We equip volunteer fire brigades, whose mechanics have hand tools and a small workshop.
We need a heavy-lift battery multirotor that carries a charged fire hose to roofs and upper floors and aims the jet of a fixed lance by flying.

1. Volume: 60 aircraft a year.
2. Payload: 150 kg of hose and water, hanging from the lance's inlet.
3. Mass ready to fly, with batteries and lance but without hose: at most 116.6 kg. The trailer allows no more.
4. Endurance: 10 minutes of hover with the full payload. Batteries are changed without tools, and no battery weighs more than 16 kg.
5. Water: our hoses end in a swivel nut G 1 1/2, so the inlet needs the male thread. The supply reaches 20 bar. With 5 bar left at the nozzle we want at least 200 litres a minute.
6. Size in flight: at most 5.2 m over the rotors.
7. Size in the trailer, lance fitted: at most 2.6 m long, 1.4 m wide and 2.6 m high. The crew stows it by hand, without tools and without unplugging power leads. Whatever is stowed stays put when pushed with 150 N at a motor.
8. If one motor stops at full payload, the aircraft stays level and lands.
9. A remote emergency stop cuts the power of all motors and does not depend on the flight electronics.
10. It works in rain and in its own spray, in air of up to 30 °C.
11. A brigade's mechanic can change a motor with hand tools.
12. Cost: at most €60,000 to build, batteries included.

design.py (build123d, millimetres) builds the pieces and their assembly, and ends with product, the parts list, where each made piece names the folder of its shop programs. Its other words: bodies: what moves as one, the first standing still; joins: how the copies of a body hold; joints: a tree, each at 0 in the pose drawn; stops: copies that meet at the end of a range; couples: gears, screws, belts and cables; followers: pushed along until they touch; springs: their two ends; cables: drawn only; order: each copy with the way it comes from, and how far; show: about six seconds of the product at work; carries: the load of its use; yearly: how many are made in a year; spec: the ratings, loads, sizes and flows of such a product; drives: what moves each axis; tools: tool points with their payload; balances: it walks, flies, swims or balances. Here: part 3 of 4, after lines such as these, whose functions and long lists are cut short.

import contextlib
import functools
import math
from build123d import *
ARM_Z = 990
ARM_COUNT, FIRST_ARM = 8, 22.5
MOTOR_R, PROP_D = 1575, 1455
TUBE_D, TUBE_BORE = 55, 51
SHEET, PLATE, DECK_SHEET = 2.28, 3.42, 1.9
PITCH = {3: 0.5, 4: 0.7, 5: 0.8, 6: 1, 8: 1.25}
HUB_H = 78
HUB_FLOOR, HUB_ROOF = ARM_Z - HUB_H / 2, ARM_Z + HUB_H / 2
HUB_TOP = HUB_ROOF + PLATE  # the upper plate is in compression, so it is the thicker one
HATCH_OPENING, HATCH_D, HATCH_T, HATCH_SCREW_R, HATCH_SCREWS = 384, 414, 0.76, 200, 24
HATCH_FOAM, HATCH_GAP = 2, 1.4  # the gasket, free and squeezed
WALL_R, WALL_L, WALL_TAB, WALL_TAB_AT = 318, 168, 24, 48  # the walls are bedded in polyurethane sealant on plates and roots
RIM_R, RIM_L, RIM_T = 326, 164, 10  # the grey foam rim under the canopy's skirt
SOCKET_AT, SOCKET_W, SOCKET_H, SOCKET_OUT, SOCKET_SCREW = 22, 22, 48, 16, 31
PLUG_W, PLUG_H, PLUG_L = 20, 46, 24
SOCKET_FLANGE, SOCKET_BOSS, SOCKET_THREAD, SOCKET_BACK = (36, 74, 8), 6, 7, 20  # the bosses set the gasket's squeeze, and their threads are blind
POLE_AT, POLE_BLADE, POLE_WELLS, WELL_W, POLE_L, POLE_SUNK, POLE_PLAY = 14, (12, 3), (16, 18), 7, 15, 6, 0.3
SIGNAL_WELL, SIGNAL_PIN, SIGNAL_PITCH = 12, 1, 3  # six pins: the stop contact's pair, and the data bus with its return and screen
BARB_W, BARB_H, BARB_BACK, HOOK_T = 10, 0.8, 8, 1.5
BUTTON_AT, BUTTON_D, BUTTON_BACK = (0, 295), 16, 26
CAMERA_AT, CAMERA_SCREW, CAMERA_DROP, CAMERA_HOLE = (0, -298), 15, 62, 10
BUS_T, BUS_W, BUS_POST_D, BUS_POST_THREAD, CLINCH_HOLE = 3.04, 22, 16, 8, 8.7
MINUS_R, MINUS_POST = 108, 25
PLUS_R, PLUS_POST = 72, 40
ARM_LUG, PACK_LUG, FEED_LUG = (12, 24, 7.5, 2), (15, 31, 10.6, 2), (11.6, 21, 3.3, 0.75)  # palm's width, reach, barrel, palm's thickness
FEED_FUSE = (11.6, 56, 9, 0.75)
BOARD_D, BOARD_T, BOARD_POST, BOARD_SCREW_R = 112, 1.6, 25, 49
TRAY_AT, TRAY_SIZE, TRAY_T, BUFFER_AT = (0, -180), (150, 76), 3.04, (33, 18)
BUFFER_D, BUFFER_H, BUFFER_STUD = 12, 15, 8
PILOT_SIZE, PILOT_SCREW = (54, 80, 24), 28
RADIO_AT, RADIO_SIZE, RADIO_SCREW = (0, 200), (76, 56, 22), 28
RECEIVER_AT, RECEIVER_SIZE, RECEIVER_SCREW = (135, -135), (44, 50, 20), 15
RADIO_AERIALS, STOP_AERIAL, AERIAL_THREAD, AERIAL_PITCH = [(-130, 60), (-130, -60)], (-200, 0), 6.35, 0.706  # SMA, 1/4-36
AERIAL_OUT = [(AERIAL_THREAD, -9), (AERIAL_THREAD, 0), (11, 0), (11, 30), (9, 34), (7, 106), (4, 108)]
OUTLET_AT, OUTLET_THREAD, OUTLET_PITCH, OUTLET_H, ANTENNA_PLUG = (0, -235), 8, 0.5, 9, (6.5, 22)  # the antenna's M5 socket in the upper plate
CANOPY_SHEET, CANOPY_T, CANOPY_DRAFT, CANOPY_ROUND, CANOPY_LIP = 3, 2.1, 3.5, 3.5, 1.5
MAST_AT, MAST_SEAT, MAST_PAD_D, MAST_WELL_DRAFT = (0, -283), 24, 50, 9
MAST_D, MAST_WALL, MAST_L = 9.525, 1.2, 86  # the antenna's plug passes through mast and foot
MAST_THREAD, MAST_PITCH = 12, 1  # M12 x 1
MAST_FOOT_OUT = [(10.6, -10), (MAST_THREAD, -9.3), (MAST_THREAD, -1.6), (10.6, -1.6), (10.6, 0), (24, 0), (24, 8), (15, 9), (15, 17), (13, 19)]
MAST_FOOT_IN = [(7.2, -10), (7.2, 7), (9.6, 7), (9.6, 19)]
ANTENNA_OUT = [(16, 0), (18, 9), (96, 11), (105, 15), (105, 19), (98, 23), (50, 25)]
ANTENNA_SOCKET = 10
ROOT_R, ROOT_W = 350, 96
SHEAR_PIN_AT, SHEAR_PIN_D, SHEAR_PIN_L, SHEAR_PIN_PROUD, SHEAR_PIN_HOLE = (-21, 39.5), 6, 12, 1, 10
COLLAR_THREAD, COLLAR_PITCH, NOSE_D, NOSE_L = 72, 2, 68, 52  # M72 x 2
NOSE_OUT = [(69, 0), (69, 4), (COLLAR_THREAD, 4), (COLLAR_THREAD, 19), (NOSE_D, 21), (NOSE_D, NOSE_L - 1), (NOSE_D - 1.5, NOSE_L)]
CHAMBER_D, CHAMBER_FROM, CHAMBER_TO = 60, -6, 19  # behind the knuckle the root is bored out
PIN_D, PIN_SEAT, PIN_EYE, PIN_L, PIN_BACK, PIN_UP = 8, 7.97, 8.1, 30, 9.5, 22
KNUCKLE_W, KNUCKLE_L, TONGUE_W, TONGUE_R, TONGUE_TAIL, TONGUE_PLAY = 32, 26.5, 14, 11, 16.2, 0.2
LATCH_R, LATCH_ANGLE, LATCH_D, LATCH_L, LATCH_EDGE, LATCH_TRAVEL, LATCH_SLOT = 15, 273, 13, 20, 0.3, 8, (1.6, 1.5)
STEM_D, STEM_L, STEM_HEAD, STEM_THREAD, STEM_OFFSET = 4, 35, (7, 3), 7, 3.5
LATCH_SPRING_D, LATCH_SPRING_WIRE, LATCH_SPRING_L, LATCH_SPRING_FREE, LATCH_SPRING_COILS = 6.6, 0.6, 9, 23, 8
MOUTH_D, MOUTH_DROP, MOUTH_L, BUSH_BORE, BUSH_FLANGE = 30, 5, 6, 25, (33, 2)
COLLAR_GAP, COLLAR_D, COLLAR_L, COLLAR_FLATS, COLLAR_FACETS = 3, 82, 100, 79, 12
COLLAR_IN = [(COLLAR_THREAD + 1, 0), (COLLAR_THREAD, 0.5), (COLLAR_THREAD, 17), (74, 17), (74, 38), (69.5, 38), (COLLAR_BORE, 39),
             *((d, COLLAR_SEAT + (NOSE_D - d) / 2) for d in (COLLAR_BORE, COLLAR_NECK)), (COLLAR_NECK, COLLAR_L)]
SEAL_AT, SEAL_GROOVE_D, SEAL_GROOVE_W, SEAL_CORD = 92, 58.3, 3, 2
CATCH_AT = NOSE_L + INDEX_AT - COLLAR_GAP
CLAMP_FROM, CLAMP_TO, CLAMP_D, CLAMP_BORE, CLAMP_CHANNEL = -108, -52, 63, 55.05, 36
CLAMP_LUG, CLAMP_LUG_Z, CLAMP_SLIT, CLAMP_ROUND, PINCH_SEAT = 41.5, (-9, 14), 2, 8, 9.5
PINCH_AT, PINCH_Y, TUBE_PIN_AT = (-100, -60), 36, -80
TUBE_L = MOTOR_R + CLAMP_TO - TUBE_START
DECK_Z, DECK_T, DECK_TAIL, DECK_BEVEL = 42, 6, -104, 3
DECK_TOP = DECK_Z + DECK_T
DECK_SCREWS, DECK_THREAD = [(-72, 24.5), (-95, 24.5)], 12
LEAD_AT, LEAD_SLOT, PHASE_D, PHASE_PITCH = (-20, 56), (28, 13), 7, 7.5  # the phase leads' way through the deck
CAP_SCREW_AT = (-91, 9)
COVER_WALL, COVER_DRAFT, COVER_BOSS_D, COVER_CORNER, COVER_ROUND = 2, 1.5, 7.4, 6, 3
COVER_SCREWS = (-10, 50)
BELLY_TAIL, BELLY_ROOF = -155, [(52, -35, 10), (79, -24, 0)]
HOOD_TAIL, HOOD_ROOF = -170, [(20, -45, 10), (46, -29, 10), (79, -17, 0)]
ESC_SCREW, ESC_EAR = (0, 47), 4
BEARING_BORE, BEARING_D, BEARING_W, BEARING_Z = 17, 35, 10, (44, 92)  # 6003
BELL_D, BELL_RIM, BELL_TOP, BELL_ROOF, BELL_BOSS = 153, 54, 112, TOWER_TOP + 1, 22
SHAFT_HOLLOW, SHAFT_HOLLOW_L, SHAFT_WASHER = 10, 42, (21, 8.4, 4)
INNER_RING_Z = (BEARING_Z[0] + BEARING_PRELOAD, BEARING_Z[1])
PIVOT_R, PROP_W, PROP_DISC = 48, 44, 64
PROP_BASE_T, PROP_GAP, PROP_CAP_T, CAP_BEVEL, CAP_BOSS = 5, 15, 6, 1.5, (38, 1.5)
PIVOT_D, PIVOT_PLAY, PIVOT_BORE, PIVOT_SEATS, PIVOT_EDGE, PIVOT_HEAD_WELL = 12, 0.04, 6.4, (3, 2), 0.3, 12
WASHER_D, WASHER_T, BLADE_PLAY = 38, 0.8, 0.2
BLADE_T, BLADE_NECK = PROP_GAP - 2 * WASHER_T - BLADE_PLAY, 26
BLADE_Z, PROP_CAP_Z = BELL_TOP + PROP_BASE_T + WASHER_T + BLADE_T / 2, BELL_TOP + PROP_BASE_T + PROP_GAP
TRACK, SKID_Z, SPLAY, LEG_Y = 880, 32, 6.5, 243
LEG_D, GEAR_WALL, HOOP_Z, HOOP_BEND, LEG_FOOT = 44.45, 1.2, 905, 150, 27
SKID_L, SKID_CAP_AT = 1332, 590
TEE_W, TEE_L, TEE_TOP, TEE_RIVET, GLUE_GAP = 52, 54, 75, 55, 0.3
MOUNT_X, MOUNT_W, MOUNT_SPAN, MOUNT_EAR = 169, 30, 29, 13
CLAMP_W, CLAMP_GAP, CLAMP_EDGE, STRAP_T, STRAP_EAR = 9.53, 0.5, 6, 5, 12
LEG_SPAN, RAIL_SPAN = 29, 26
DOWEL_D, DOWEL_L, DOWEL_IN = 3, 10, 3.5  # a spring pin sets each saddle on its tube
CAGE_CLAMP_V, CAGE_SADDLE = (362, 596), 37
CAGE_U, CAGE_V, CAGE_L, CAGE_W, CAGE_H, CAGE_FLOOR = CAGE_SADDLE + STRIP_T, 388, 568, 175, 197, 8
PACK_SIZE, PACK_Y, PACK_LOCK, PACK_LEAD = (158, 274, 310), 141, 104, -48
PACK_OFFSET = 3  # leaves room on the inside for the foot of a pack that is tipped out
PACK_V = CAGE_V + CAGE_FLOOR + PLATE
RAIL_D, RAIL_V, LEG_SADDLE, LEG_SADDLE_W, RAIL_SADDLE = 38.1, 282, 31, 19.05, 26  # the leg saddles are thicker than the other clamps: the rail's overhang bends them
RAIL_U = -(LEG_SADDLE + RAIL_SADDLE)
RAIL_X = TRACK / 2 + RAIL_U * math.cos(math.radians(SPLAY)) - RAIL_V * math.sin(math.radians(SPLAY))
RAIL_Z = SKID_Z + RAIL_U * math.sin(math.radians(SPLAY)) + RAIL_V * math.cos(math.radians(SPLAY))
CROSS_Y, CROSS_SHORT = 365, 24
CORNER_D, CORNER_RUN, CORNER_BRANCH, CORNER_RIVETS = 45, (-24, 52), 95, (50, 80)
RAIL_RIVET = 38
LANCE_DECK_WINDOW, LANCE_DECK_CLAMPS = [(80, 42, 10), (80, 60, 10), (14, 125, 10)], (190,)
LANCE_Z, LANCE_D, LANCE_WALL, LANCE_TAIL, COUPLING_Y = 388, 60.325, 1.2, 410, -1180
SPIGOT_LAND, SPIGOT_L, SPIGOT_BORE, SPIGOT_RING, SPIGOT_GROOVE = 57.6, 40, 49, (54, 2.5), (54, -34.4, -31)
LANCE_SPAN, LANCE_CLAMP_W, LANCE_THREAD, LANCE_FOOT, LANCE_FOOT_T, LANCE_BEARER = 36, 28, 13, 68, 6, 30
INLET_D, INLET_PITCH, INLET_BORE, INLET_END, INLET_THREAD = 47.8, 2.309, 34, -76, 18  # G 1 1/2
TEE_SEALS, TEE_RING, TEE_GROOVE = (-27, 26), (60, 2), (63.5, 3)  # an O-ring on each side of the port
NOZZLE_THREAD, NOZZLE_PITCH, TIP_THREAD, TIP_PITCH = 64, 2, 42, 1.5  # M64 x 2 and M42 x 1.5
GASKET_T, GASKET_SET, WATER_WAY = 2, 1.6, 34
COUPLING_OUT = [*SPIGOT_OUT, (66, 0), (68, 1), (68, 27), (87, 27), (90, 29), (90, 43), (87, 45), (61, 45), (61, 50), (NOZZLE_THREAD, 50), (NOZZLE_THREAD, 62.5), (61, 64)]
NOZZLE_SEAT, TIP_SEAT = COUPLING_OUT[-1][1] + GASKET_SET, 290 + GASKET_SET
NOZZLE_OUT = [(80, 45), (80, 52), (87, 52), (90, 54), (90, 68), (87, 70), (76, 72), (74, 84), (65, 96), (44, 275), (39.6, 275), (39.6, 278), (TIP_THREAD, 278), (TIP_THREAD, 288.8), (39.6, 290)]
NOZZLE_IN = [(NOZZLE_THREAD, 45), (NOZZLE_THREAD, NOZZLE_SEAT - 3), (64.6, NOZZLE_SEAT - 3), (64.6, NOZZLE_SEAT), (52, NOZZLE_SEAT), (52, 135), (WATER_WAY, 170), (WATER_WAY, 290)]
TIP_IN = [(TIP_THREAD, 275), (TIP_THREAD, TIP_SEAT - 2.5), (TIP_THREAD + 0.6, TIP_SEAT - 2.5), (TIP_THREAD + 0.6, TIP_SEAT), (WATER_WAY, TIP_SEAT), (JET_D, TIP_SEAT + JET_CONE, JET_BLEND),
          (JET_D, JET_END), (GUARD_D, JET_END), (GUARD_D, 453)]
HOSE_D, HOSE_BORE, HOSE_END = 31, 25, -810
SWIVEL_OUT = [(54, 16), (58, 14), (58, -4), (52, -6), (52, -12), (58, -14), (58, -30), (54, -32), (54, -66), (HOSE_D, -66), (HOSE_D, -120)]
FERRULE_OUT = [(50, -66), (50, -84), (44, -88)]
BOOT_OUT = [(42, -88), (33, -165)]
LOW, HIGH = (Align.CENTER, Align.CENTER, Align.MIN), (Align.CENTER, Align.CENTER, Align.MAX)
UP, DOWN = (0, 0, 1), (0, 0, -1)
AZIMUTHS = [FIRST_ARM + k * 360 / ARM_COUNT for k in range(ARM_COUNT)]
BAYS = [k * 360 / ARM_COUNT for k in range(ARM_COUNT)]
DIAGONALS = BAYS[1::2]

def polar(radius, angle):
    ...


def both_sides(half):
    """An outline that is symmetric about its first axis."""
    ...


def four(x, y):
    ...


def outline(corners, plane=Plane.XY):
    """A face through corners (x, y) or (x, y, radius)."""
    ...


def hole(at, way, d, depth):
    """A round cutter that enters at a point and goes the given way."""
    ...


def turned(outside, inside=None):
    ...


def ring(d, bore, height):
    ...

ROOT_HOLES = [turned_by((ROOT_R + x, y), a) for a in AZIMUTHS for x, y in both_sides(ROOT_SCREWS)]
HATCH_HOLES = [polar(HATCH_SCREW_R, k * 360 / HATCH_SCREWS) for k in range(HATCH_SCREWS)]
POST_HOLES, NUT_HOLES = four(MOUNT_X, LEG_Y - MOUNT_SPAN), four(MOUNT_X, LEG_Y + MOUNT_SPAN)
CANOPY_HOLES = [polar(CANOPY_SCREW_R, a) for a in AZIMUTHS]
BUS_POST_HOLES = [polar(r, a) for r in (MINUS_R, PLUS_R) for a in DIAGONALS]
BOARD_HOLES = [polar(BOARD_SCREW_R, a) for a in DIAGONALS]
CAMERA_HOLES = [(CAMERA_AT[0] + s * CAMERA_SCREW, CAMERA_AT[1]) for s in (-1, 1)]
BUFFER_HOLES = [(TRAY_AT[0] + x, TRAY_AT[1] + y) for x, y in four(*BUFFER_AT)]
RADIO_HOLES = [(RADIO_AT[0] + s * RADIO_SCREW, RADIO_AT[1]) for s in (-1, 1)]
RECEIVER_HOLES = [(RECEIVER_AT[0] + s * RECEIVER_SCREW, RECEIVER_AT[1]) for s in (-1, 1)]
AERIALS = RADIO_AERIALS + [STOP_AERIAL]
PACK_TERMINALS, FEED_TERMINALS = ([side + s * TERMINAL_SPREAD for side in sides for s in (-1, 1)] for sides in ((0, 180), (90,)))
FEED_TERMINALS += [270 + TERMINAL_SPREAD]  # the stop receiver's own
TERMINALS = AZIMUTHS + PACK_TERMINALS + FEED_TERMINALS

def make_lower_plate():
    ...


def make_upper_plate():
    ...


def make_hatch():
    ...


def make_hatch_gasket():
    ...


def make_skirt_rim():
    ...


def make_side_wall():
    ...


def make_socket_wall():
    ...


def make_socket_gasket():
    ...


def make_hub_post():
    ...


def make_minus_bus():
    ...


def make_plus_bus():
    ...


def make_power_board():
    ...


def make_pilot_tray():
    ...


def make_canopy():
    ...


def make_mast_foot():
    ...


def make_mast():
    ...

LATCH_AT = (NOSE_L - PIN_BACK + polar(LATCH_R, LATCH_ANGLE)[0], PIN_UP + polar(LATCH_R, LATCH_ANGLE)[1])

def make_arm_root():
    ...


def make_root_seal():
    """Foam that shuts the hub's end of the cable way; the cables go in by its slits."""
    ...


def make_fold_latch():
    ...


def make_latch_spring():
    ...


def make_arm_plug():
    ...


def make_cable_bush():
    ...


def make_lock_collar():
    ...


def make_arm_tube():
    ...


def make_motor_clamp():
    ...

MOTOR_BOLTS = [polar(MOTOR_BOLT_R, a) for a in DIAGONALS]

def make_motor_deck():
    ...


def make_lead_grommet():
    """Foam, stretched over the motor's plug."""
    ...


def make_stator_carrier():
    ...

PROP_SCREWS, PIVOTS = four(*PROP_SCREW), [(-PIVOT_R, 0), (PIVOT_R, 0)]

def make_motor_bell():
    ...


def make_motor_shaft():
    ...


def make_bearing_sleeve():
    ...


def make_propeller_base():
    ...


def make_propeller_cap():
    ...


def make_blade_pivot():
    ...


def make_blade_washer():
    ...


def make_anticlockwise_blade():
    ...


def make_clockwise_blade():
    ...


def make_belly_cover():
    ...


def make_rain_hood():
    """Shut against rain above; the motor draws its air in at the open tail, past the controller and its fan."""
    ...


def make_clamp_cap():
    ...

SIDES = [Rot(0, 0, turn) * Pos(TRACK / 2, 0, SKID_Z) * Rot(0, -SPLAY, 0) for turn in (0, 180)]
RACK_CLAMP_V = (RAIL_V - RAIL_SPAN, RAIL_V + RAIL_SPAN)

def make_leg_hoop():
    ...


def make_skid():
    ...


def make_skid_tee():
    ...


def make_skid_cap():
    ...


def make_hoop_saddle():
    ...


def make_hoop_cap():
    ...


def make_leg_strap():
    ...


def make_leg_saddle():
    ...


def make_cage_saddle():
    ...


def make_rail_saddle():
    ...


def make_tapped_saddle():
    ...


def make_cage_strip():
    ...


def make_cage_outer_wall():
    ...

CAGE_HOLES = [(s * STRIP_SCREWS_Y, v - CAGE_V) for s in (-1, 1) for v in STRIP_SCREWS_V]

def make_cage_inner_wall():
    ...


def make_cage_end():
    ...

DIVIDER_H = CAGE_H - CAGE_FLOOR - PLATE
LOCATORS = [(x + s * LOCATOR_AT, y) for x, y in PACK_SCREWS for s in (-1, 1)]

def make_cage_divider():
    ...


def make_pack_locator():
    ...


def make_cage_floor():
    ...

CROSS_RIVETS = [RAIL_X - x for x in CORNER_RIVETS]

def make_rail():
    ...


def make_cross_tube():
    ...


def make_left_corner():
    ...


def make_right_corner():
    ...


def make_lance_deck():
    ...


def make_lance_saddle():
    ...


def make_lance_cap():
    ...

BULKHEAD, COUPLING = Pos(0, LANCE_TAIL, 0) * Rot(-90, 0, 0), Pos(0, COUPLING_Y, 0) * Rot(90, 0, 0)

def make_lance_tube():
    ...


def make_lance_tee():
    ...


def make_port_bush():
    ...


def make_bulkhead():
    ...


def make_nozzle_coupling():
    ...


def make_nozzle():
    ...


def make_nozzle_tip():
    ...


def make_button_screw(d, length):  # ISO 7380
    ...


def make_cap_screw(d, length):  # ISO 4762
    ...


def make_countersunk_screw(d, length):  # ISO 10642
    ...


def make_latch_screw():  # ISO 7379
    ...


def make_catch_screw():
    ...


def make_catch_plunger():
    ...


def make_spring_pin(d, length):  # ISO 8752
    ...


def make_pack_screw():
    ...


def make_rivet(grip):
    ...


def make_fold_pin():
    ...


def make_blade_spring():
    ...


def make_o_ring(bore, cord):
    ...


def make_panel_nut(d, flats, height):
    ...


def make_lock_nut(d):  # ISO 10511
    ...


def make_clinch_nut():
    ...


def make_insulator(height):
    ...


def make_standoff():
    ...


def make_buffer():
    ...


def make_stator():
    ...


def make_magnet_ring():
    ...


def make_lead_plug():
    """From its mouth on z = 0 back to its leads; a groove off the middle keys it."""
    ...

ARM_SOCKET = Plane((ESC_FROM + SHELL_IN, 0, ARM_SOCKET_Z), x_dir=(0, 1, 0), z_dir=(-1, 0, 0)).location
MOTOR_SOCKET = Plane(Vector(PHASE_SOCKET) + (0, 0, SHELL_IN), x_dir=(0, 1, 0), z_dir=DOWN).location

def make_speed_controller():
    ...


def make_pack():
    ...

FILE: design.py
POLES_AT = list(zip((-POLE_AT, POLE_AT), POLE_WELLS))


def pack_wells(play):
    with BuildSketch() as wells:
        for y, length in POLES_AT + [(0, SIGNAL_WELL)]:
            with Locations((0, y)):
                RectangleRounded(length - play, WELL_W - play, 2)
    return wells.sketch


def pack_contacts():
    with BuildSketch() as contacts:
        with Locations([(0, y) for y, _ in POLES_AT]):
            Rectangle(*POLE_BLADE)
        with GridLocations(SIGNAL_PITCH, SIGNAL_PITCH, 3, 2):
            Circle(SIGNAL_PIN / 2)
    return contacts.sketch


def make_pack_socket():
    """Its blades stand sunk in wells, too narrow for a finger."""
    mouth, screws = SHEET + SOCKET_OUT, both_sides([(0, SOCKET_SCREW)])
    wells, contacts = pack_wells(0), pack_contacts()
    with BuildPart() as socket:
        with BuildSketch(Plane.XY.offset(-HATCH_GAP)):
            RectangleRounded(*SOCKET_FLANGE[:2], 3)
        extrude(amount=-SOCKET_FLANGE[2])
        with Locations(screws):
            Cylinder(SOCKET_BOSS / 2, HATCH_GAP, align=HIGH)
        Box(SOCKET_W, SOCKET_H, SOCKET_BACK, align=HIGH)
        Box(SOCKET_W, SOCKET_H, mouth, align=LOW)
        with Locations([(s * SOCKET_W / 2, 0, mouth - BARB_BACK) for s in (-1, 1)]):  # the latches catch in these
            Box(2 * BARB_H, BARB_W + 1, 4, align=HIGH, mode=Mode.SUBTRACT)
        add([hole((x, y, 0), DOWN, 3, SOCKET_THREAD) for x, y in screws], mode=Mode.SUBTRACT)
        extrude(Plane.XY.offset(mouth) * wells, POLE_L + 1, dir=DOWN, mode=Mode.SUBTRACT)
        extrude(Plane.XY.offset(mouth - POLE_SUNK) * contacts, POLE_L, dir=DOWN)
    return socket.part


def make_pack_plug():
    """The pack's live contacts lie deep in insulating sleeves."""
    side, tip = SOCKET_W / 2 + 0.1, -BARB_BACK - 3.5
    latch = [(0, PLUG_L - 3), (side + HOOK_T, PLUG_L - 3), (side + HOOK_T, tip), (side, tip), (side - BARB_H, -BARB_BACK - 1), (side - BARB_H, -BARB_BACK), (side, -BARB_BACK), (side, PLUG_L - 8), (0, PLUG_L - 8)]
    with BuildPart() as plug:
        Box(PLUG_W, PLUG_H, PLUG_L, align=LOW)
        fillet(plug.edges().filter_by(Axis.Z), 3)
        for s in (-1, 1):
            extrude(outline([(s * x, z) for x, z in latch], Plane.XZ), BARB_W / 2, both=True)
        extrude(pack_wells(POLE_PLAY), POLE_L, dir=DOWN)
        extrude(pack_contacts(), POLE_L, dir=DOWN, mode=Mode.SUBTRACT)
    return plug.part


def make_lug(palm, reach, barrel, thickness):
    neck = min(reach / 2, 16)
    with BuildPart() as lug:
        with BuildSketch():
            Circle(palm / 2)
            Rectangle(neck + 1, palm - 1, align=(Align.MIN, Align.CENTER))
            Circle(6.4 / 2, mode=Mode.SUBTRACT)
        extrude(amount=thickness)
        add(hole((neck, 0, barrel / 2 + 0.2), (1, 0, 0), barrel, reach - neck))
    return lug.part


def case(size, screws):
    with BuildPart() as unit:
        Box(*size, align=LOW)
        chamfer(unit.edges().group_by(Axis.Z)[-1], 3)
        with Locations([(0, s * size[1] / 2, size[2] / 2) for s in (-1, 1)]):  # sockets for keyed plugs
            Box(30, 8, 8, mode=Mode.SUBTRACT)
        add([hole((x, y, 0), (0, 0, 1), 3, 8) for x, y in screws], mode=Mode.SUBTRACT)
    return unit.part


def make_flight_controller():
    return case(PILOT_SIZE, both_sides([(0, PILOT_SCREW)]))


def make_radio():
    return case(RADIO_SIZE, [(s * RADIO_SCREW, 0) for s in (-1, 1)])


def make_stop_receiver():
    return case(RECEIVER_SIZE, [(s * RECEIVER_SCREW, 0) for s in (-1, 1)])


def make_aerial():
    return turned(AERIAL_OUT)


def make_antenna_socket():
    return turned([(OUTLET_THREAD, -9), (OUTLET_THREAD, 0), (11, 0), (11, 2), (5, 2), (5, OUTLET_H)])


def make_antenna_plug():
    d, length = ANTENNA_PLUG
    return turned([(d, -5), (d, length - 10), (4.5, length - 5)], [(5, -5), (5, 0)])


def make_camera():
    with BuildPart() as camera:
        Box(2 * CAMERA_SCREW + 12, 22, 8, align=HIGH)
        Box(20, 14, CAMERA_DROP, align=HIGH)
        with Locations((0, 2, -CAMERA_DROP)):
            Box(26, 26, 26)
        add(hole((0, 0, -CAMERA_DROP), (0, -1, 0), 17, 20))
        add([hole((s * CAMERA_SCREW, 0, 0), (0, 0, -1), 4, 7) for s in (-1, 1)], mode=Mode.SUBTRACT)
    return camera.part


def make_arming_button():
    return turned([(14, -BUTTON_BACK), (14, -15), (BUTTON_D, -15), (BUTTON_D, 0), (18, 0), (18, 1.2), (16.4, 2), (12, 2), (12, 2.3)])


def make_antenna():
    return turned(ANTENNA_OUT, [(MAST_D + 0.1, 0), (MAST_D + 0.1, ANTENNA_SOCKET)])


def make_hose_swivel():
    return turned(SWIVEL_OUT, [(INLET_D, SWIVEL_OUT[0][1]), (INLET_D, -GASKET_SET), (INLET_BORE, -GASKET_SET), (HOSE_BORE, -30), (HOSE_BORE, SWIVEL_OUT[-1][1])])


def make_hose_ferrule():
    return turned(FERRULE_OUT, [(HOSE_D, FERRULE_OUT[0][1]), (HOSE_D, FERRULE_OUT[-1][1])])


def make_hose_boot():
    return turned(BOOT_OUT, [(HOSE_D, z) for _, z in BOOT_OUT])


# ================================================================ Where the copies stand
FLIP, Z_TO_X, Z_TO_Y = Rot(180, 0, 0), Rot(0, 90, 0), Rot(-90, 0, 0)
UPRIGHT_ON_X = Plane((0, 0, 0), x_dir=(0, 1, 0), z_dir=(1, 0, 0)).location
HANGING, STANDING = range(0, ARM_COUNT, 2), range(1, ARM_COUNT, 2)
ARMS = [Rot(0, 0, a) * Pos(0, 0, ARM_Z) for a in AZIMUTHS]
ROOTS = [arm * Pos(ROOT_R, 0, 0) for arm in ARMS]
SHEAR_PIN_Z = (-HUB_H / 2 - SHEET - SHEAR_PIN_PROUD, HUB_H / 2 + PLATE + SHEAR_PIN_PROUD - SHEAR_PIN_L)
FOLDS = [root * Pos(NOSE_L - PIN_BACK, 0, PIN_UP) for root in ROOTS]
COLLARS = [root * Pos(COLLAR_GAP, 0, 0) * Z_TO_X for root in ROOTS]
CATCHES = [collar * Pos(COLLAR_FLATS / 2, 0, CATCH_AT) * Z_TO_X for collar in COLLARS]
LATCHES = [root * Pos(LATCH_AT[0], -TONGUE_W / 2, LATCH_AT[1]) * Z_TO_Y * Rot(0, 0, 270 - LATCH_ANGLE) for root in ROOTS]
STEMS = [latch * Pos(0, STEM_OFFSET, 0) for latch in LATCHES]
LATCH_SPRING_AT = STEM_L - LATCH_SPRING_L
UNITS = [arm * Pos(MOTOR_R, 0, 0) * Rot(180 * (k in HANGING), 0, 0) for k, arm in enumerate(ARMS)]
ROTORS = [unit * Rot(0, 0, 90) for unit in UNITS]
BLADES = [[rotor * Rot(0, 0, turn) * Pos(PIVOT_R, 0, BLADE_Z) * Rot(180 * (k in HANGING), 0, 0) for turn in (0, 180)] for k, rotor in enumerate(ROTORS)]
WALLS = [Rot(0, 0, a) * Pos(WALL_R, 0, ARM_Z) * UPRIGHT_ON_X for a in BAYS]
SOCKETS = [wall * Pos(s * SOCKET_AT, 0, 0) for wall in WALLS[::4] for s in (-1, 1)]
BUSES = [(MINUS_R, HUB_FLOOR + MINUS_POST), (PLUS_R, HUB_FLOOR + PLUS_POST)]
ARM_LUGS, PACK_LUGS, FEED_LUGS = ([Rot(0, 0, a) * Pos(r, 0, z + BUS_T) for r, z in BUSES for a in angles] for angles in (AZIMUTHS, PACK_TERMINALS, FEED_TERMINALS))
FEEDS = len(FEED_TERMINALS)
RIMS = [Rot(0, 0, a) * Pos(RIM_R, 0, HUB_FLOOR) * UPRIGHT_ON_X for k, a in enumerate(BAYS) if k % 4]
BOARD_Z = HUB_FLOOR + BOARD_POST
TRAY = Pos(*TRAY_AT, HUB_FLOOR + BUFFER_H)
MAST = Pos(*MAST_AT, HUB_TOP + MAST_SEAT + CANOPY_T)
MAST_Z = MAST_FOOT_IN[1][1]
MOUNTS = [Pos(x, y, HOOP_Z) * UPRIGHT_ON_X for x, y in four(MOUNT_X, LEG_Y)]
LEGS = [side * Pos(0, s * LEG_Y, 0) for side in SIDES for s in (-1, 1)]
FACING_OUT, FACING_IN, HALF_TURN = Rot(0, 0, -90), Rot(0, 0, 90), Rot(0, 0, 180)
CAGE_CLAMPS = [leg * Pos(0, 0, v) for leg in LEGS for v in CAGE_CLAMP_V]
RACK_CLAMPS = [leg * Pos(0, 0, v) for leg in LEGS for v in RACK_CLAMP_V]
RAIL_CLAMPS = [leg * Pos(RAIL_U, s * LEG_SPAN, RAIL_V) * Z_TO_Y for leg in LEGS for s in (-1, 1)]
STRIPS = [leg * Pos(CAGE_SADDLE, 0, 0) * UPRIGHT_ON_X if k % 2 else leg * Pos(CAGE_U, 0, 0) * HALF_TURN * UPRIGHT_ON_X for k, leg in enumerate(LEGS)]
CAGES = [side * Pos(CAGE_U, 0, CAGE_V) for side in SIDES]
PACKS = [side * Pos(CAGE_U + CAGE_W / 2 + PACK_OFFSET, s * PACK_Y, PACK_V) for side in SIDES for s in (-1, 1)]
RAILS = [Rot(0, 0, turn) * Pos(RAIL_X, 0, RAIL_Z) * Rot(0, 0, 90) for turn in (0, 180)]  # x along the tube, y inward
CROSSES = [Rot(0, 0, turn) * Pos(0, -CROSS_Y, RAIL_Z) for turn in (0, 180)]
DECK_CLAMPS = [cross * Pos(s * x, 0, 0) * UPRIGHT_ON_X for cross in CROSSES for x in LANCE_DECK_CLAMPS for s in (-1, 1)]
BEARERS = [cross * Pos(s * LANCE_BEARER, 0, 0) * UPRIGHT_ON_X for cross in CROSSES for s in (-1, 1)]
# The front tube is bare under the lance, and its bearers are bonded on it. The rear ones are whole clamps: they take the hose's roll and the nose's weight
FRONT_BEARERS, REAR_BEARERS = BEARERS[:2], BEARERS[2:]
CORNERS = {hand: [cross * Pos(hand * RAIL_X, 0, 0) for cross in CROSSES] for hand in (1, -1)}
LANCE_CLAMPS = [Pos(0, s * CROSS_Y, LANCE_Z) * Rot(90, 0, 0) for s in (-1, 1)]
LANCE, INLET = Pos(0, 0, LANCE_Z), Pos(0, 0, LANCE_Z + INLET_END)
NOZZLE, SPIGOT_SEAL = LANCE * COUPLING, Pos(0, 0, sum(SPIGOT_GROOVE[1:]) / 2)


def at(places, z):
    return [Pos(x, y, z) for x, y in places]


def clamp_screws(clamps, span, height):
    """Two screws that go into each half clamp from `height`."""
    return [clamp * Pos(s * span, height, 0) * Z_TO_Y for clamp in clamps for s in (-1, 1)]


def saddle_pins(saddles, d):
    return [saddle * Pos(0, d / 2 - DOWEL_IN, 0) * Z_TO_Y for saddle in saddles]


def copies(piece, places):
    return [place * piece for place in places]


def on(frames, places):
    return [frame * place for frame in frames for place in places]


if __name__ == "__main__":
    standing, hanging = [UNITS[k] for k in STANDING], [UNITS[k] for k in HANGING]
    assembly = Compound(children=[
        Pos(0, 0, HUB_FLOOR - SHEET) * make_lower_plate(),  # Lower plate-1
        Pos(0, 0, HUB_ROOF) * make_upper_plate(),  # Upper plate-1
        *copies(make_side_wall(), [wall for k, wall in enumerate(WALLS) if k % 4]),  # Side wall
        *copies(make_socket_wall(), WALLS[::4]),  # Socket wall
        Pos(0, 0, HUB_TOP + HATCH_GAP - HATCH_FOAM) * make_hatch_gasket(),  # Hatch gasket-1
        Pos(0, 0, HUB_TOP + HATCH_GAP) * make_hatch(),  # Hatch-1
        *copies(make_button_screw(3, 6), at(HATCH_HOLES, HUB_TOP + HATCH_GAP + HATCH_T)),  # Hatch screw
        *copies(make_skirt_rim(), RIMS),  # Skirt rim
        *copies(make_hub_post(), at(POST_HOLES, HUB_FLOOR)),  # Hub post
        *copies(make_button_screw(6, 12), at(POST_HOLES, HUB_TOP)),  # Post screw
        *copies(make_lock_nut(6), at(NUT_HOLES, HUB_FLOOR)),  # Hoop nut
        *copies(make_pack_socket(), SOCKETS),  # Pack socket
        *copies(make_socket_gasket(), on(SOCKETS, [Pos(0, 0, -HATCH_GAP)])),  # Socket gasket
        *copies(make_button_screw(3, 8), on(SOCKETS, at(both_sides([(0, SOCKET_SCREW)]), SHEET))),  # Socket screw
        *copies(make_pack_plug(), on(SOCKETS, [Pos(0, 0, SHEET + SOCKET_OUT)])),  # Pack plug
        *copies(make_insulator(MINUS_POST), at(BUS_POST_HOLES[:4], HUB_FLOOR)),  # Minus post
        *copies(make_insulator(PLUS_POST), at(BUS_POST_HOLES[4:], HUB_FLOOR)),  # Plus post
        *copies(make_button_screw(4, 8), on(at(BUS_POST_HOLES, HUB_FLOOR - SHEET), [FLIP])),  # Bus foot screw
        Pos(0, 0, BUSES[0][1]) * make_minus_bus(),  # Minus bus-1
        Pos(0, 0, BUSES[1][1]) * make_plus_bus(),  # Plus bus-1
        *copies(make_button_screw(4, 8), [Pos(*polar(r, a), z + BUS_T) for r, z in BUSES for a in DIAGONALS]),  # Bus screw
        *copies(make_lug(*ARM_LUG), ARM_LUGS),  # Arm lug
        *copies(make_lug(*PACK_LUG), PACK_LUGS),  # Pack lug
        *copies(make_lug(*FEED_LUG), FEED_LUGS[:FEEDS]),  # Feed lug
        *copies(make_lug(*FEED_FUSE), FEED_LUGS[FEEDS:]),  # Feed fuse
        *copies(make_clinch_nut(), [Rot(0, 0, a) * Pos(r, 0, z) * FLIP for r, z in BUSES for a in TERMINALS]),  # Terminal nut
        *copies(make_button_screw(6, 10), [place * Pos(0, 0, lug[3]) for places, lug in ((ARM_LUGS, ARM_LUG), (PACK_LUGS, PACK_LUG), (FEED_LUGS, FEED_LUG)) for place in places]),  # Lug screw
        *copies(make_standoff(), at(BOARD_HOLES, HUB_FLOOR)),  # Board standoff
        *copies(make_button_screw(3, 8), on(at(BOARD_HOLES, HUB_FLOOR - SHEET), [FLIP])),  # Standoff screw
        Pos(0, 0, BOARD_Z) * make_power_board(),  # Power board-1
        *copies(make_button_screw(3, 8), at(BOARD_HOLES, BOARD_Z + BOARD_T)),  # Board screw
        Pos(*BUTTON_AT, HUB_FLOOR - SHEET) * FLIP * make_arming_button(),  # Arming button-1
        Pos(*BUTTON_AT, HUB_FLOOR) * make_panel_nut(BUTTON_D, 18, 3),  # Button nut-1
        Pos(*CAMERA_AT, HUB_FLOOR - SHEET) * make_camera(),  # Camera-1
        *copies(make_button_screw(4, 8), at(CAMERA_HOLES, HUB_FLOOR)),  # Camera screw
        *copies(make_buffer(), at(BUFFER_HOLES, HUB_FLOOR)),  # Buffer
        *copies(make_lock_nut(3), on(at(BUFFER_HOLES, HUB_FLOOR - SHEET), [FLIP])),  # Buffer nut
        TRAY * make_pilot_tray(),  # Pilot tray-1
        *copies(make_lock_nut(3), at(BUFFER_HOLES, HUB_FLOOR + BUFFER_H + TRAY_T)),  # Tray nut
        TRAY * Pos(0, 0, TRAY_T) * make_flight_controller(),  # Flight controller-1
        *copies(make_button_screw(3, 8), [TRAY * Pos(0, s * PILOT_SCREW, 0) * FLIP for s in (-1, 1)]),  # Pilot screw
        Pos(*RADIO_AT, HUB_FLOOR) * make_radio(),  # Radio-1
        Pos(*RECEIVER_AT, HUB_FLOOR) * make_stop_receiver(),  # Stop receiver-1
        *copies(make_button_screw(3, 8), on(at(RADIO_HOLES + RECEIVER_HOLES, HUB_FLOOR - SHEET), [FLIP])),  # Radio screw
        *copies(make_aerial(), on(at(RADIO_AERIALS, HUB_FLOOR - SHEET), [FLIP])),  # Radio aerial
        Pos(*STOP_AERIAL, HUB_FLOOR - SHEET) * FLIP * make_aerial(),  # Stop aerial-1
        *copies(make_panel_nut(AERIAL_THREAD, 8, 2), at(AERIALS, HUB_FLOOR)),  # Aerial nut
        Pos(*OUTLET_AT, HUB_TOP) * make_antenna_socket(),  # Antenna socket-1
        Pos(*OUTLET_AT, HUB_ROOF) * FLIP * make_panel_nut(OUTLET_THREAD, 10, 2.5),  # Antenna socket nut-1
        Pos(*OUTLET_AT, HUB_TOP + OUTLET_H) * make_antenna_plug(),  # Antenna plug-1
        Pos(0, 0, HUB_TOP) * make_canopy(),  # Canopy-1
        *copies(make_button_screw(3, 6), at(CANOPY_HOLES, HUB_TOP + CANOPY_T)),  # Canopy screw
        MAST * make_mast_foot(),  # Mast foot-1
        MAST * Pos(0, 0, -CANOPY_T) * FLIP * make_panel_nut(MAST_THREAD, 15, 2.5),  # Mast nut-1
        MAST * Pos(0, 0, MAST_Z) * make_mast(),  # Mast-1
        MAST * Pos(0, 0, MAST_Z + MAST_L - ANTENNA_SOCKET) * make_antenna(),  # Antenna-1

        *copies(make_arm_root(), ROOTS),  # Arm root
        *copies(make_root_seal(), on(ROOTS, [Pos(CHAMBER_FROM, 0, 0) * UPRIGHT_ON_X])),  # Root seal
        *copies(make_button_screw(6, 12), on(at(ROOT_HOLES, HUB_FLOOR - SHEET), [FLIP])),  # Lower root screw
        *copies(make_button_screw(6, 12), at(ROOT_HOLES, HUB_TOP)),  # Upper root screw
        *copies(make_spring_pin(SHEAR_PIN_D, SHEAR_PIN_L), [root * Pos(x, y, z) * FACING_IN for z in SHEAR_PIN_Z for root in ROOTS for x, y in both_sides([SHEAR_PIN_AT])]),  # Root pin
        *copies(make_fold_pin(), on(FOLDS, [Z_TO_Y])),  # Fold pin
        *copies(make_fold_latch(), LATCHES),  # Fold latch
        *copies(make_latch_screw(), STEMS),  # Latch screw
        *copies(make_latch_spring(), on(STEMS, [Pos(0, 0, LATCH_SPRING_AT)])),  # Latch spring
        *copies(make_arm_plug(), on(ROOTS, [Pos(NOSE_L, 0, 0)])),  # Arm plug
        *copies(make_cable_bush(), on(ROOTS, [Pos(NOSE_L, 0, -MOUTH_DROP) * Z_TO_X])),  # Cable bush
        *copies(make_arm_tube(), on(UNITS, [Pos(CLAMP_TO - TUBE_L, 0, 0) * Rot(180, 0, 0) * UPRIGHT_ON_X])),  # Arm tube
        *copies(make_lock_collar(), COLLARS),  # Lock collar
        *copies(make_o_ring(TUBE_D, SEAL_CORD), on(COLLARS, [Pos(0, 0, SEAL_AT)])),  # Collar seal
        *copies(make_catch_screw(), CATCHES),  # Catch screw
        *copies(make_catch_plunger(), CATCHES),  # Catch plunger

        *copies(make_motor_clamp(), UNITS),  # Motor clamp
        *copies(make_cap_screw(5, 20), on(UNITS, [Pos(x, PINCH_Y, CLAMP_LUG_Z[0]) * FLIP for x in PINCH_AT])),  # Pinch screw
        *copies(make_button_screw(4, 6), on(UNITS, [Pos(TUBE_PIN_AT, -CLAMP_D / 2, 0) * Rot(90, 0, 0)])),  # Tube screw
        *copies(make_motor_deck(), UNITS),  # Motor deck
        *copies(make_lead_grommet(), on(UNITS, [Pos(*LEAD_AT, DECK_Z)])),  # Lead grommet
        *copies(make_button_screw(5, 16), on(UNITS, at(both_sides(DECK_SCREWS), DECK_TOP))),  # Deck screw
        *copies(make_stator_carrier(), UNITS),  # Stator carrier
        *copies(make_button_screw(6, 16), on(UNITS, on(at(MOTOR_BOLTS, DECK_Z), [FLIP]))),  # Motor screw
        *copies(make_stator(), UNITS),  # Stator
        *copies(ring(BEARING_D, 23.4, BEARING_W), on(UNITS, [Pos(0, 0, z) for z in BEARING_Z])),  # Bearing outer ring
        *copies(ring(22.8, BEARING_BORE, BEARING_W), on(UNITS, [Pos(0, 0, z) for z in INNER_RING_Z])),  # Bearing inner ring
        *copies(make_bearing_sleeve(), on(UNITS, [Pos(0, 0, INNER_RING_Z[0] + BEARING_W)])),  # Bearing sleeve
        *copies(make_motor_shaft(), ROTORS),  # Motor shaft
        *copies(ring(*SHAFT_WASHER), on(UNITS, [Pos(0, 0, INNER_RING_Z[0] - SHAFT_WASHER[2])])),  # Shaft washer
        *copies(make_button_screw(8, 20), on(UNITS, [Pos(0, 0, INNER_RING_Z[0] - SHAFT_WASHER[2]) * FLIP])),  # Shaft screw
        *copies(make_motor_bell(), ROTORS),  # Motor bell
        *copies(make_magnet_ring(), ROTORS),  # Magnet ring
        *copies(make_speed_controller(), UNITS),  # Speed controller
        *copies(make_button_screw(4, 10), on(UNITS, on(at(both_sides([ESC_SCREW]), DECK_Z - ESC_EAR), [FLIP]))),  # Controller screw
        *copies(make_lead_plug(), on(UNITS, [ARM_SOCKET])),  # Controller plug
        *copies(make_lead_plug(), on(UNITS, [MOTOR_SOCKET])),  # Motor plug
        *copies(make_belly_cover(), standing),  # Belly cover
        *copies(make_button_screw(3, 16), on(standing, [Pos(x, 0, BELLY_ROOF[0][1]) * FLIP for x in COVER_SCREWS])),  # Belly screw
        *copies(make_clamp_cap(), standing),  # Clamp cap
        *copies(make_button_screw(3, 6), on(standing, at(both_sides([CAP_SCREW_AT]), DECK_TOP + COVER_WALL))),  # Cap screw
        *copies(make_rain_hood(), hanging),  # Rain hood

        *copies(make_button_screw(3, 25), on(hanging, [Pos(x, 0, HOOD_ROOF[0][1]) * FLIP for x in COVER_SCREWS])),  # Hood screw

        *copies(make_propeller_base(), on(ROTORS, [Pos(0, 0, BELL_TOP)])),  # Propeller base
        *copies(make_propeller_cap(), on(ROTORS, [Pos(0, 0, PROP_CAP_Z)])),  # Propeller cap
        *copies(make_countersunk_screw(6, 35), on(ROTORS, at(PROP_SCREWS, PROP_CAP_Z + PROP_CAP_T))),  # Propeller screw
        *copies(make_blade_pivot(), on(ROTORS, at(PIVOTS[::-1], BELL_TOP + PROP_BASE_T - PIVOT_SEATS[0]))),  # Blade pivot
        *copies(make_button_screw(6, 35), on(ROTORS, at(PIVOTS[::-1], PROP_CAP_Z + PROP_CAP_T))),  # Pivot screw
        *copies(make_blade_washer(), on(ROTORS, [p for z in (-BLADE_T / 2 - WASHER_T, BLADE_T / 2) for p in at(PIVOTS[::-1], BLADE_Z + z)])),  # Blade washer
        *copies(make_blade_spring(), on(ROTORS, at(PIVOTS[::-1], PROP_CAP_Z - BLADE_PLAY))),  # Blade spring
        *copies(make_anticlockwise_blade(), [place for k in STANDING for place in BLADES[k]]),  # Anticlockwise blade
        *copies(make_clockwise_blade(), [place for k in HANGING for place in BLADES[k]]),  # Clockwise blade

        *copies(make_leg_hoop(), [Pos(0, s * LEG_Y, 0) for s in (-1, 1)]),  # Leg hoop
        *copies(make_hoop_saddle(), MOUNTS),  # Hoop saddle
        *copies(make_hoop_cap(), on(MOUNTS, [HALF_TURN])),  # Hoop cap
        *copies(make_cap_screw(6, 70), clamp_screws(on(MOUNTS, [HALF_TURN]), MOUNT_SPAN, MOUNT_EAR)),  # Hoop screw
        *copies(make_skid(), SIDES),  # Skid
        *copies(make_skid_tee(), LEGS),  # Skid tee
        *copies(make_rivet(TEE_W / 2 - LEG_D / 2 + GEAR_WALL), on(LEGS, [Pos(TEE_W / 2, 0, 0) * Z_TO_X, Pos(TEE_W / 2 - 0.1, 0, TEE_RIVET) * Z_TO_X])),  # Skid rivet
        *copies(make_skid_cap(), on(SIDES, [Rot(s * 90, 0, 0) * Pos(0, 0, SKID_CAP_AT) for s in (1, -1)])),  # Skid cap

        *copies(make_leg_strap(), on(CAGE_CLAMPS, [FACING_IN]) + on(RACK_CLAMPS, [FACING_OUT])),  # Leg strap
        *copies(make_cage_saddle(), on(CAGE_CLAMPS, [FACING_OUT])),  # Cage saddle
        *copies(make_spring_pin(DOWEL_D, DOWEL_L), saddle_pins(on(CAGE_CLAMPS, [FACING_OUT]) + on(RACK_CLAMPS, [FACING_IN]), LEG_D)),  # Leg pin
        *copies(make_cap_screw(5, 55), clamp_screws(on(CAGE_CLAMPS, [FACING_IN]), LEG_SPAN, STRAP_EAR)),  # Cage clamp screw
        *copies(make_cage_strip(), STRIPS),  # Cage strip
        *copies(make_cage_inner_wall(), on(CAGES, [UPRIGHT_ON_X])),  # Cage inner wall
        *copies(make_cage_outer_wall(), on(CAGES, [Pos(CAGE_W - PLATE, 0, 0) * UPRIGHT_ON_X])),  # Cage outer wall
        *copies(make_cage_end(), on(CAGES, [Pos(CAGE_W / 2, y, 0) * Rot(90, 0, 0) for y in (PLATE - CAGE_L / 2, CAGE_L / 2)])),  # Cage end
        *copies(make_cage_floor(), on(CAGES, [Pos(CAGE_W / 2, 0, CAGE_FLOOR)])),  # Cage floor
        *copies(make_cage_divider(), on(CAGES, [Pos(CAGE_W / 2, SHEET / 2, CAGE_H - DIVIDER_H / 2) * Rot(90, 0, 0)])),  # Cage divider
        *copies(make_pack_locator(), on(CAGES, on([Pos(CAGE_W / 2, 0, 0)], at(LOCATORS, CAGE_FLOOR + PLATE)))),  # Pack locator
        *copies(make_countersunk_screw(4, 10), on(CAGES, on([UPRIGHT_ON_X], at(CAGE_HOLES, PLATE)))),  # Cage screw
        *copies(make_pack(), PACKS),  # Battery pack
        *copies(make_pack_screw(), [pack * Pos(0, s * PACK_LOCK, -PLATE) * FLIP for pack, s in zip(PACKS, (-1, 1, -1, 1))]),  # Pack screw

        *copies(make_rail(), on(RAILS, [FACING_OUT])),  # Rail
        *copies(make_cross_tube(), on(CROSSES, [FACING_OUT])),  # Cross tube
        *copies(make_left_corner(), CORNERS[1]),  # Left corner
        *copies(make_right_corner(), CORNERS[-1]),  # Right corner
        *copies(make_rivet(CORNER_D / 2 - RAIL_D / 2 + GEAR_WALL), on(CROSSES, at([(s * x, 0) for x in CROSS_RIVETS for s in (-1, 1)], CORNER_D / 2 - 0.1))
                + on(CORNERS[1] + CORNERS[-1], [Pos(0, RAIL_RIVET, -CORNER_D / 2) * FLIP])),  # Rack rivet
        *copies(make_leg_saddle(), on(RACK_CLAMPS, [FACING_IN])),  # Leg saddle
        *copies(make_rail_saddle(), on(RAIL_CLAMPS, [FACING_OUT]) + DECK_CLAMPS + REAR_BEARERS),  # Rail saddle
        *copies(make_spring_pin(DOWEL_D, DOWEL_L), saddle_pins(on(RAIL_CLAMPS, [FACING_OUT]) + DECK_CLAMPS, RAIL_D)),  # Rail pin
        *copies(make_tapped_saddle(), on(RAIL_CLAMPS, [FACING_IN]) + on(DECK_CLAMPS + REAR_BEARERS, [HALF_TURN]) + FRONT_BEARERS),  # Tapped saddle
        *copies(make_cap_screw(5, 80), clamp_screws(on(RACK_CLAMPS, [FACING_OUT]), LEG_SPAN, STRAP_EAR)),  # Rack screw
        *copies(make_lance_deck(), on(CROSSES, [Pos(0, 0, RAIL_SADDLE)])),  # Lance deck
        *copies(make_button_screw(5, 45), clamp_screws(DECK_CLAMPS, RAIL_SPAN, RAIL_SADDLE + DECK_SHEET)),  # Rack deck screw

        *copies(make_lance_saddle(), on(CROSSES, [Pos(0, 0, RAIL_SADDLE + DECK_SHEET)])),  # Lance saddle
        *copies(make_button_screw(5, 20), clamp_screws(FRONT_BEARERS, RAIL_SPAN, RAIL_SADDLE + DECK_SHEET + LANCE_FOOT_T)),  # Lance foot screw
        *copies(make_button_screw(5, 45), clamp_screws(REAR_BEARERS, RAIL_SPAN, RAIL_SADDLE + DECK_SHEET + LANCE_FOOT_T)),  # Lance clamp screw
        *copies(make_lance_cap(), LANCE_CLAMPS),  # Lance cap
        *copies(make_cap_screw(5, 20), clamp_screws(LANCE_CLAMPS, LANCE_SPAN, STRAP_EAR)),  # Lance screw
        LANCE * make_lance_tube(),  # Lance tube-1
        LANCE * make_lance_tee(),  # Lance tee-1
        *copies(make_o_ring(*TEE_RING), [LANCE * Pos(0, y, 0) * Z_TO_Y for y in TEE_SEALS]),  # Tee seal
        LANCE * make_port_bush(),  # Port bush-1
        LANCE * BULKHEAD * make_bulkhead(),  # Bulkhead-1
        LANCE * BULKHEAD * SPIGOT_SEAL * make_o_ring(*SPIGOT_RING),  # Bulkhead seal-1
        NOZZLE * SPIGOT_SEAL * make_o_ring(*SPIGOT_RING),  # Coupling seal-1
        NOZZLE * make_nozzle_coupling(),  # Nozzle coupling-1
        NOZZLE * Pos(0, 0, NOZZLE_SEAT - GASKET_T) * ring(NOZZLE_THREAD - 3, 52, GASKET_T),  # Nozzle gasket-1
        NOZZLE * make_nozzle(),  # Nozzle-1
        NOZZLE * Pos(0, 0, TIP_SEAT - GASKET_T) * ring(TIP_THREAD - 2, WATER_WAY, GASKET_T),  # Tip gasket-1
        NOZZLE * make_nozzle_tip(),  # Nozzle tip-1
        INLET * Pos(0, 0, -GASKET_SET) * ring(INLET_D - 3, INLET_BORE, GASKET_T),  # Hose gasket-1
        INLET * make_hose_swivel(),  # Hose swivel-1
        INLET * make_hose_ferrule(),  # Hose ferrule-1
        INLET * make_hose_boot(),  # Hose boot-1
    ])


# ================================================================ The product
def made(folder, material, finish, **more):
    return {"folder": folder, "material": material, "finish": finish, **more}


def bought(name, material, finish, grams, *threads, **more):
    return {"bought": name, "material": material, "finish": finish, "grams": grams, **({"threads": list(threads)} if threads else {}), **more}


def thread(male, d, start, end, pitch=None):
    return {"male": male, "d": d, "pitch": pitch or PITCH[d], "from": list(start), "to": list(end)}


def taps(d, places, z0, z1):
    return [thread(False, d, (x, y, z0), (x, y, z1)) for x, y in places]


def insulator(height, grams):
    return bought(f"bus bar standoff insulator {BUS_POST_D} x {height}, 600 V, brass inserts M4", "glass-filled polyester V0", "#a03020 plastic", grams,
                  *taps(4, [(0, 0)], 0, BUS_POST_THREAD), *taps(4, [(0, 0)], height, height - BUS_POST_THREAD))


def names(piece, count, group=0):
    """The copies of a piece in one group of `count`: on one arm, leg or side."""
    return [f"{piece}-{group * count + i + 1}" for i in range(count)]


def nth(piece, k):
    return f"{piece}-{k + 1}"


def point(frame, x=0, y=0, z=0):
    return [round(v, 3) for v in (frame * Pos(x, y, z)).position]


def way(frame, x, y, z):
    return [round(v, 6) for v in ((frame * Pos(x, y, z)).position - frame.position).normalized()]


AL, HARD_AL, SHEET_AL, CAST_AL = "aluminium 6061-T6", "aluminium 7075-T6", "aluminium 5052-H32", "aluminium A356"
BLACK, DARK, BRIGHT, COVER_GREY, BLADE_GREY = "#141414 anodised", "#3c3f40 anodised", "aluminium", "#404243 plastic", "#6e6e6e plastic"
SCREWS = {
    "ISO7380 M3x6": ["Cap screw", "Canopy screw", "Hatch screw"], "ISO7380 M3x8": ["Socket screw", "Standoff screw", "Board screw", "Pilot screw", "Radio screw"], "ISO7380 M3x16": ["Belly screw"], "ISO7380 M3x25": ["Hood screw"],
    "ISO7380 M4x6": ["Tube screw"], "ISO7380 M4x8": ["Bus foot screw", "Bus screw", "Camera screw"], "ISO7380 M4x10": ["Controller screw"],
    "ISO7380 M5x16": ["Deck screw"], "ISO7380 M5x20": ["Lance foot screw"], "ISO7380 M5x45": ["Rack deck screw", "Lance clamp screw"], "ISO7380 M6x10": ["Lug screw"],
    "ISO7380 M6x12": ["Post screw", "Lower root screw", "Upper root screw"], "ISO7380 M6x16": ["Motor screw"], "ISO7380 M8x20": ["Shaft screw"],
    "ISO4762 M5x20": ["Pinch screw", "Lance screw"], "ISO4762 M5x55": ["Cage clamp screw"], "ISO4762 M5x80": ["Rack screw"], "ISO4762 M6x70": ["Hoop screw"],
    "ISO10642 M4x10": ["Cage screw"], "ISO10642 M6x35": ["Propeller screw"],
}
BRIGHT_SCREWS = ("Upper root screw", "Lower root screw", "Cage screw", "Rack deck screw", "Lance foot screw", "Lance clamp screw", "Rack screw", "Cage clamp screw", "Belly screw", "Lug screw")
MOTOR = "brushless outrunner motor kit, frameless, stator 138 x 25, 36N42P, 45 rpm/V, 75.6 V, 4.5 kW at the shaft, 10 kW peak, class H, with a thermistor in the winding"
PACK = "lithium-polymer smart battery pack 18S 66.6 V 30 Ah in a hard case, with protection switch and its stop input, fuse, thermistor, current shunt and CAN port"
BUTTON, HOSE_END_FITTING = "sealed push button M16 x 1, momentary, 3 A, IP65", "swivel hose coupling G 1 1/2 for 25 mm fire hose, 25 bar"
RIVET = bought("dome head blind rivet 4.8 x 10, aluminium, ISO 15977", "aluminium AlMg3.5", BRIGHT, 1.2, set=True)
SADDLE_PIN = bought("slotted spring pin ISO 8752 3 x 10, heavy duty, stainless", "stainless steel 420", "stainless steel", 0.33, flexible=True)
CATCH = "mini index plunger M8 x 0.75, pin 4, travel 4, sprung, with rest position, stainless"
OUTLET = "sealed panel socket M5, four poles, keyed, with lead and nut, IP67"
PACK_CONNECTOR = "anti-spark battery {}, two poles and six signal pins, 300 A, 500 A peak, 100 V, touch-proof, latching, IP67"
FOAM, FOAM_GREY = "foam", "#6a6d6e rubber"


def aerial(band):
    return bought(f"dipole aerial {band} on a sealed SMA bulkhead, IP67", "TPE and brass", "black rubber", 14, thread(True, AERIAL_THREAD, (0, 0, 0), (0, 0, AERIAL_OUT[0][1]), AERIAL_PITCH))


def carbon_blade(hand):
    return bought(f"folding propeller blade 57 in, {hand}, carbon and epoxy laminate on a foam core, steel-bushed eye 12 mm, rated 2600 rpm, in balanced pairs", "carbon fibre composite", BLADE_GREY, 230)


PIECES = {
    "Lower plate": made("lower_plate", HARD_AL, DARK),
    "Upper plate": made("upper_plate", HARD_AL, DARK, threads=taps(3, CANOPY_HOLES + HATCH_HOLES, PLATE, 0)),
    "Side wall": made("side_wall", SHEET_AL, BLACK),
    "Socket wall": made("socket_wall", SHEET_AL, BLACK),
    "Socket gasket": made("socket_gasket", FOAM, "black rubber"),
    "Hatch": made("hatch", SHEET_AL, BRIGHT),
    "Hatch gasket": made("hatch_gasket", FOAM, "black rubber"),
    "Skirt rim": made("skirt_rim", FOAM, FOAM_GREY),
    "Hub post": made("hub_post", AL, BRIGHT),
    "Minus bus": made("minus_bus", "copper", "tin"),
    "Plus bus": made("plus_bus", "copper", "tin"),
    "Power board": made("power_board", "FR4", "green"),
    "Pilot tray": made("pilot_tray", SHEET_AL, BRIGHT),
    "Canopy": made("canopy", "ASA", "#e8402f plastic"),
    "Mast foot": made("mast_foot", AL, BRIGHT, threads=[thread(True, MAST_THREAD, (0, 0, MAST_FOOT_OUT[0][1]), (0, 0, MAST_FOOT_OUT[2][1]), MAST_PITCH)]),
    "Mast": made("mast", AL, DARK),
    "Arm root": made("arm_root", HARD_AL, DARK, threads=[thread(True, COLLAR_THREAD, (NOSE_OUT[2][1], 0, 0), (NOSE_OUT[3][1], 0, 0), COLLAR_PITCH)]),
    "Root seal": made("root_seal", FOAM, "black rubber"),
    "Fold latch": made("fold_latch", "stainless steel 303", "stainless steel"),
    "Latch spring": made("latch_spring", "stainless steel 304", "stainless steel"),
    "Arm plug": made("arm_plug", HARD_AL, DARK),
    "Cable bush": made("cable_bush", "acetal (POM)", "black plastic"),
    "Lock collar": made("lock_collar", HARD_AL, DARK, threads=[thread(False, COLLAR_THREAD, (0, 0, 0), (0, 0, COLLAR_IN[2][1]), COLLAR_PITCH)]),
    "Motor clamp": made("motor_clamp", HARD_AL, DARK),
    "Motor deck": made("motor_deck", HARD_AL, DARK),
    "Lead grommet": made("lead_grommet", FOAM, "black rubber"),
    "Stator carrier": made("stator_carrier", AL, DARK),
    "Bearing sleeve": made("bearing_sleeve", AL, BRIGHT),
    "Motor shaft": made("motor_shaft", "alloy steel 42CrMo4", "blackened steel"),
    "Motor bell": made("motor_bell", AL, DARK),
    "Belly cover": made("belly_cover", "ASA", COVER_GREY),
    "Clamp cap": made("clamp_cap", "ASA", COVER_GREY),
    "Rain hood": made("rain_hood", "ASA", COVER_GREY),
    "Propeller base": made("propeller_base", HARD_AL, DARK),
    "Propeller cap": made("propeller_cap", HARD_AL, DARK),
    "Blade pivot": made("blade_pivot", "stainless steel 303", "stainless steel"),
    "Blade washer": made("blade_washer", "acetal (POM)", "black plastic"),
    "Leg hoop": made("leg_hoop", AL, BLACK),
    "Hoop saddle": made("hoop_saddle", AL, DARK),
    "Hoop cap": made("hoop_cap", AL, DARK),
    "Skid": made("skid", HARD_AL, BLACK),
    "Skid tee": made("skid_tee", CAST_AL, BRIGHT),
    "Skid cap": made("skid_cap", "rubber EPDM", "#2c2c2c rubber"),
    "Leg strap": made("leg_strap", AL, BLACK),
    "Cage saddle": made("cage_saddle", AL, BLACK),
    "Cage strip": made("cage_strip", AL, BLACK),
    "Cage inner wall": made("cage_inner_wall", SHEET_AL, "#3c3f40 paint"),
    "Cage outer wall": made("cage_outer_wall", SHEET_AL, "#3c3f40 paint"),
    "Cage end": made("cage_end", SHEET_AL, "#3c3f40 paint"),
    "Cage floor": made("cage_floor", SHEET_AL, "#3c3f40 paint"),
    "Cage divider": made("cage_divider", SHEET_AL, "#3c3f40 paint"),
    "Pack locator": made("pack_locator", AL, "#3c3f40 paint"),
    "Rail": made("rail", AL, BLACK),
    "Cross tube": made("cross_tube", AL, BLACK),
    "Left corner": made("left_corner", CAST_AL, BRIGHT),
    "Right corner": made("right_corner", CAST_AL, BRIGHT),
    "Leg saddle": made("leg_saddle", AL, BLACK),
    "Rail saddle": made("rail_saddle", AL, BLACK),
    "Tapped saddle": made("tapped_saddle", AL, BLACK),
    "Lance deck": made("lance_deck", HARD_AL, BLACK),
    "Lance saddle": made("lance_saddle", AL, BLACK),
    "Lance cap": made("lance_cap", AL, BLACK),
    "Lance tube": made("lance_tube", AL, BLACK, set=True),
    "Lance tee": made("lance_tee", CAST_AL, BRIGHT, threads=[thread(True, INLET_D, (0, 0, INLET_END), (0, 0, INLET_END + INLET_THREAD), INLET_PITCH)]),
    "Bulkhead": made("bulkhead", AL, BRIGHT),
    "Port bush": made("port_bush", AL, BRIGHT),
    "Nozzle coupling": made("nozzle_coupling", AL, BRIGHT, threads=[thread(True, NOZZLE_THREAD, (0, 0, COUPLING_OUT[-3][1]), (0, 0, COUPLING_OUT[-2][1]), NOZZLE_PITCH)]),
    "Nozzle": made("nozzle", AL, BRIGHT, threads=[thread(False, NOZZLE_THREAD, (0, 0, NOZZLE_IN[0][1]), (0, 0, NOZZLE_IN[1][1]), NOZZLE_PITCH),
                                                  thread(True, TIP_THREAD, (0, 0, NOZZLE_OUT[-3][1]), (0, 0, NOZZLE_OUT[-2][1]), TIP_PITCH)]),
    "Nozzle tip": made("nozzle_tip", AL, BRIGHT, threads=[thread(False, TIP_THREAD, (0, 0, TIP_IN[0][1]), (0, 0, TIP_IN[1][1]), TIP_PITCH)]),

    **{piece: {"bought": f"{size} A2", "finish": "stainless steel" if piece in BRIGHT_SCREWS else "blackened steel"} for size, uses in SCREWS.items() for piece in uses},
    "Pack socket": bought(PACK_CONNECTOR.format("socket with flange"), "PA66 and copper", "#c8742c plastic", 80, *taps(3, both_sides([(0, SOCKET_SCREW)]), 0, -SOCKET_THREAD)),
    "Pack plug": bought(PACK_CONNECTOR.format("plug"), "PA66 and copper", "#d8d8d8 plastic", 60),
    "Controller plug": bought("keyed latching plug, two poles and four signal pins, 120 A, 200 A peak, 100 V, touch-proof, IP67", "PA66 and copper", "black plastic", 20),
    "Motor plug": bought("keyed latching plug, three poles and two signal pins, 130 A, 250 A peak, 100 V, IP67", "PA66 and copper", "yellow plastic", 22),
    "Arm lug": bought("tube cable lug 16 mm2, M6", "copper, tinned", "tin", 4.9),
    "Pack lug": bought("tube cable lug 35 mm2, M6", "copper, tinned", "tin", 10),
    "Feed lug": bought("crimp ring terminal 0.5 mm2, M6", "copper, tinned", "tin", 0.9),
    "Feed fuse": bought("sealed in-line fuse 2 A, 125 V DC, 10 kA, on a ring terminal M6", "PA66 and copper", "red plastic", 7),
    "Terminal nut": {"bought": "CLINCH M6"},
    "Minus post": insulator(MINUS_POST, 12),
    "Plus post": insulator(PLUS_POST, 17),
    "Board standoff": bought("brass hexagon spacer 5.5 x 25, tapped M3 at both ends", "brass", "nickel", 4.8, *taps(3, [(0, 0)], 0, 8), *taps(3, [(0, 0)], BOARD_POST, BOARD_POST - 8)),
    "Arming button": bought(BUTTON, "stainless steel 304", "stainless steel", 16, thread(True, BUTTON_D, (0, 0, 0), (0, 0, -15), 1)),
    "Button nut": bought(BUTTON, "nickel brass", "nickel", 2.4, thread(False, BUTTON_D, (0, 0, 0), (0, 0, 3), 1)),
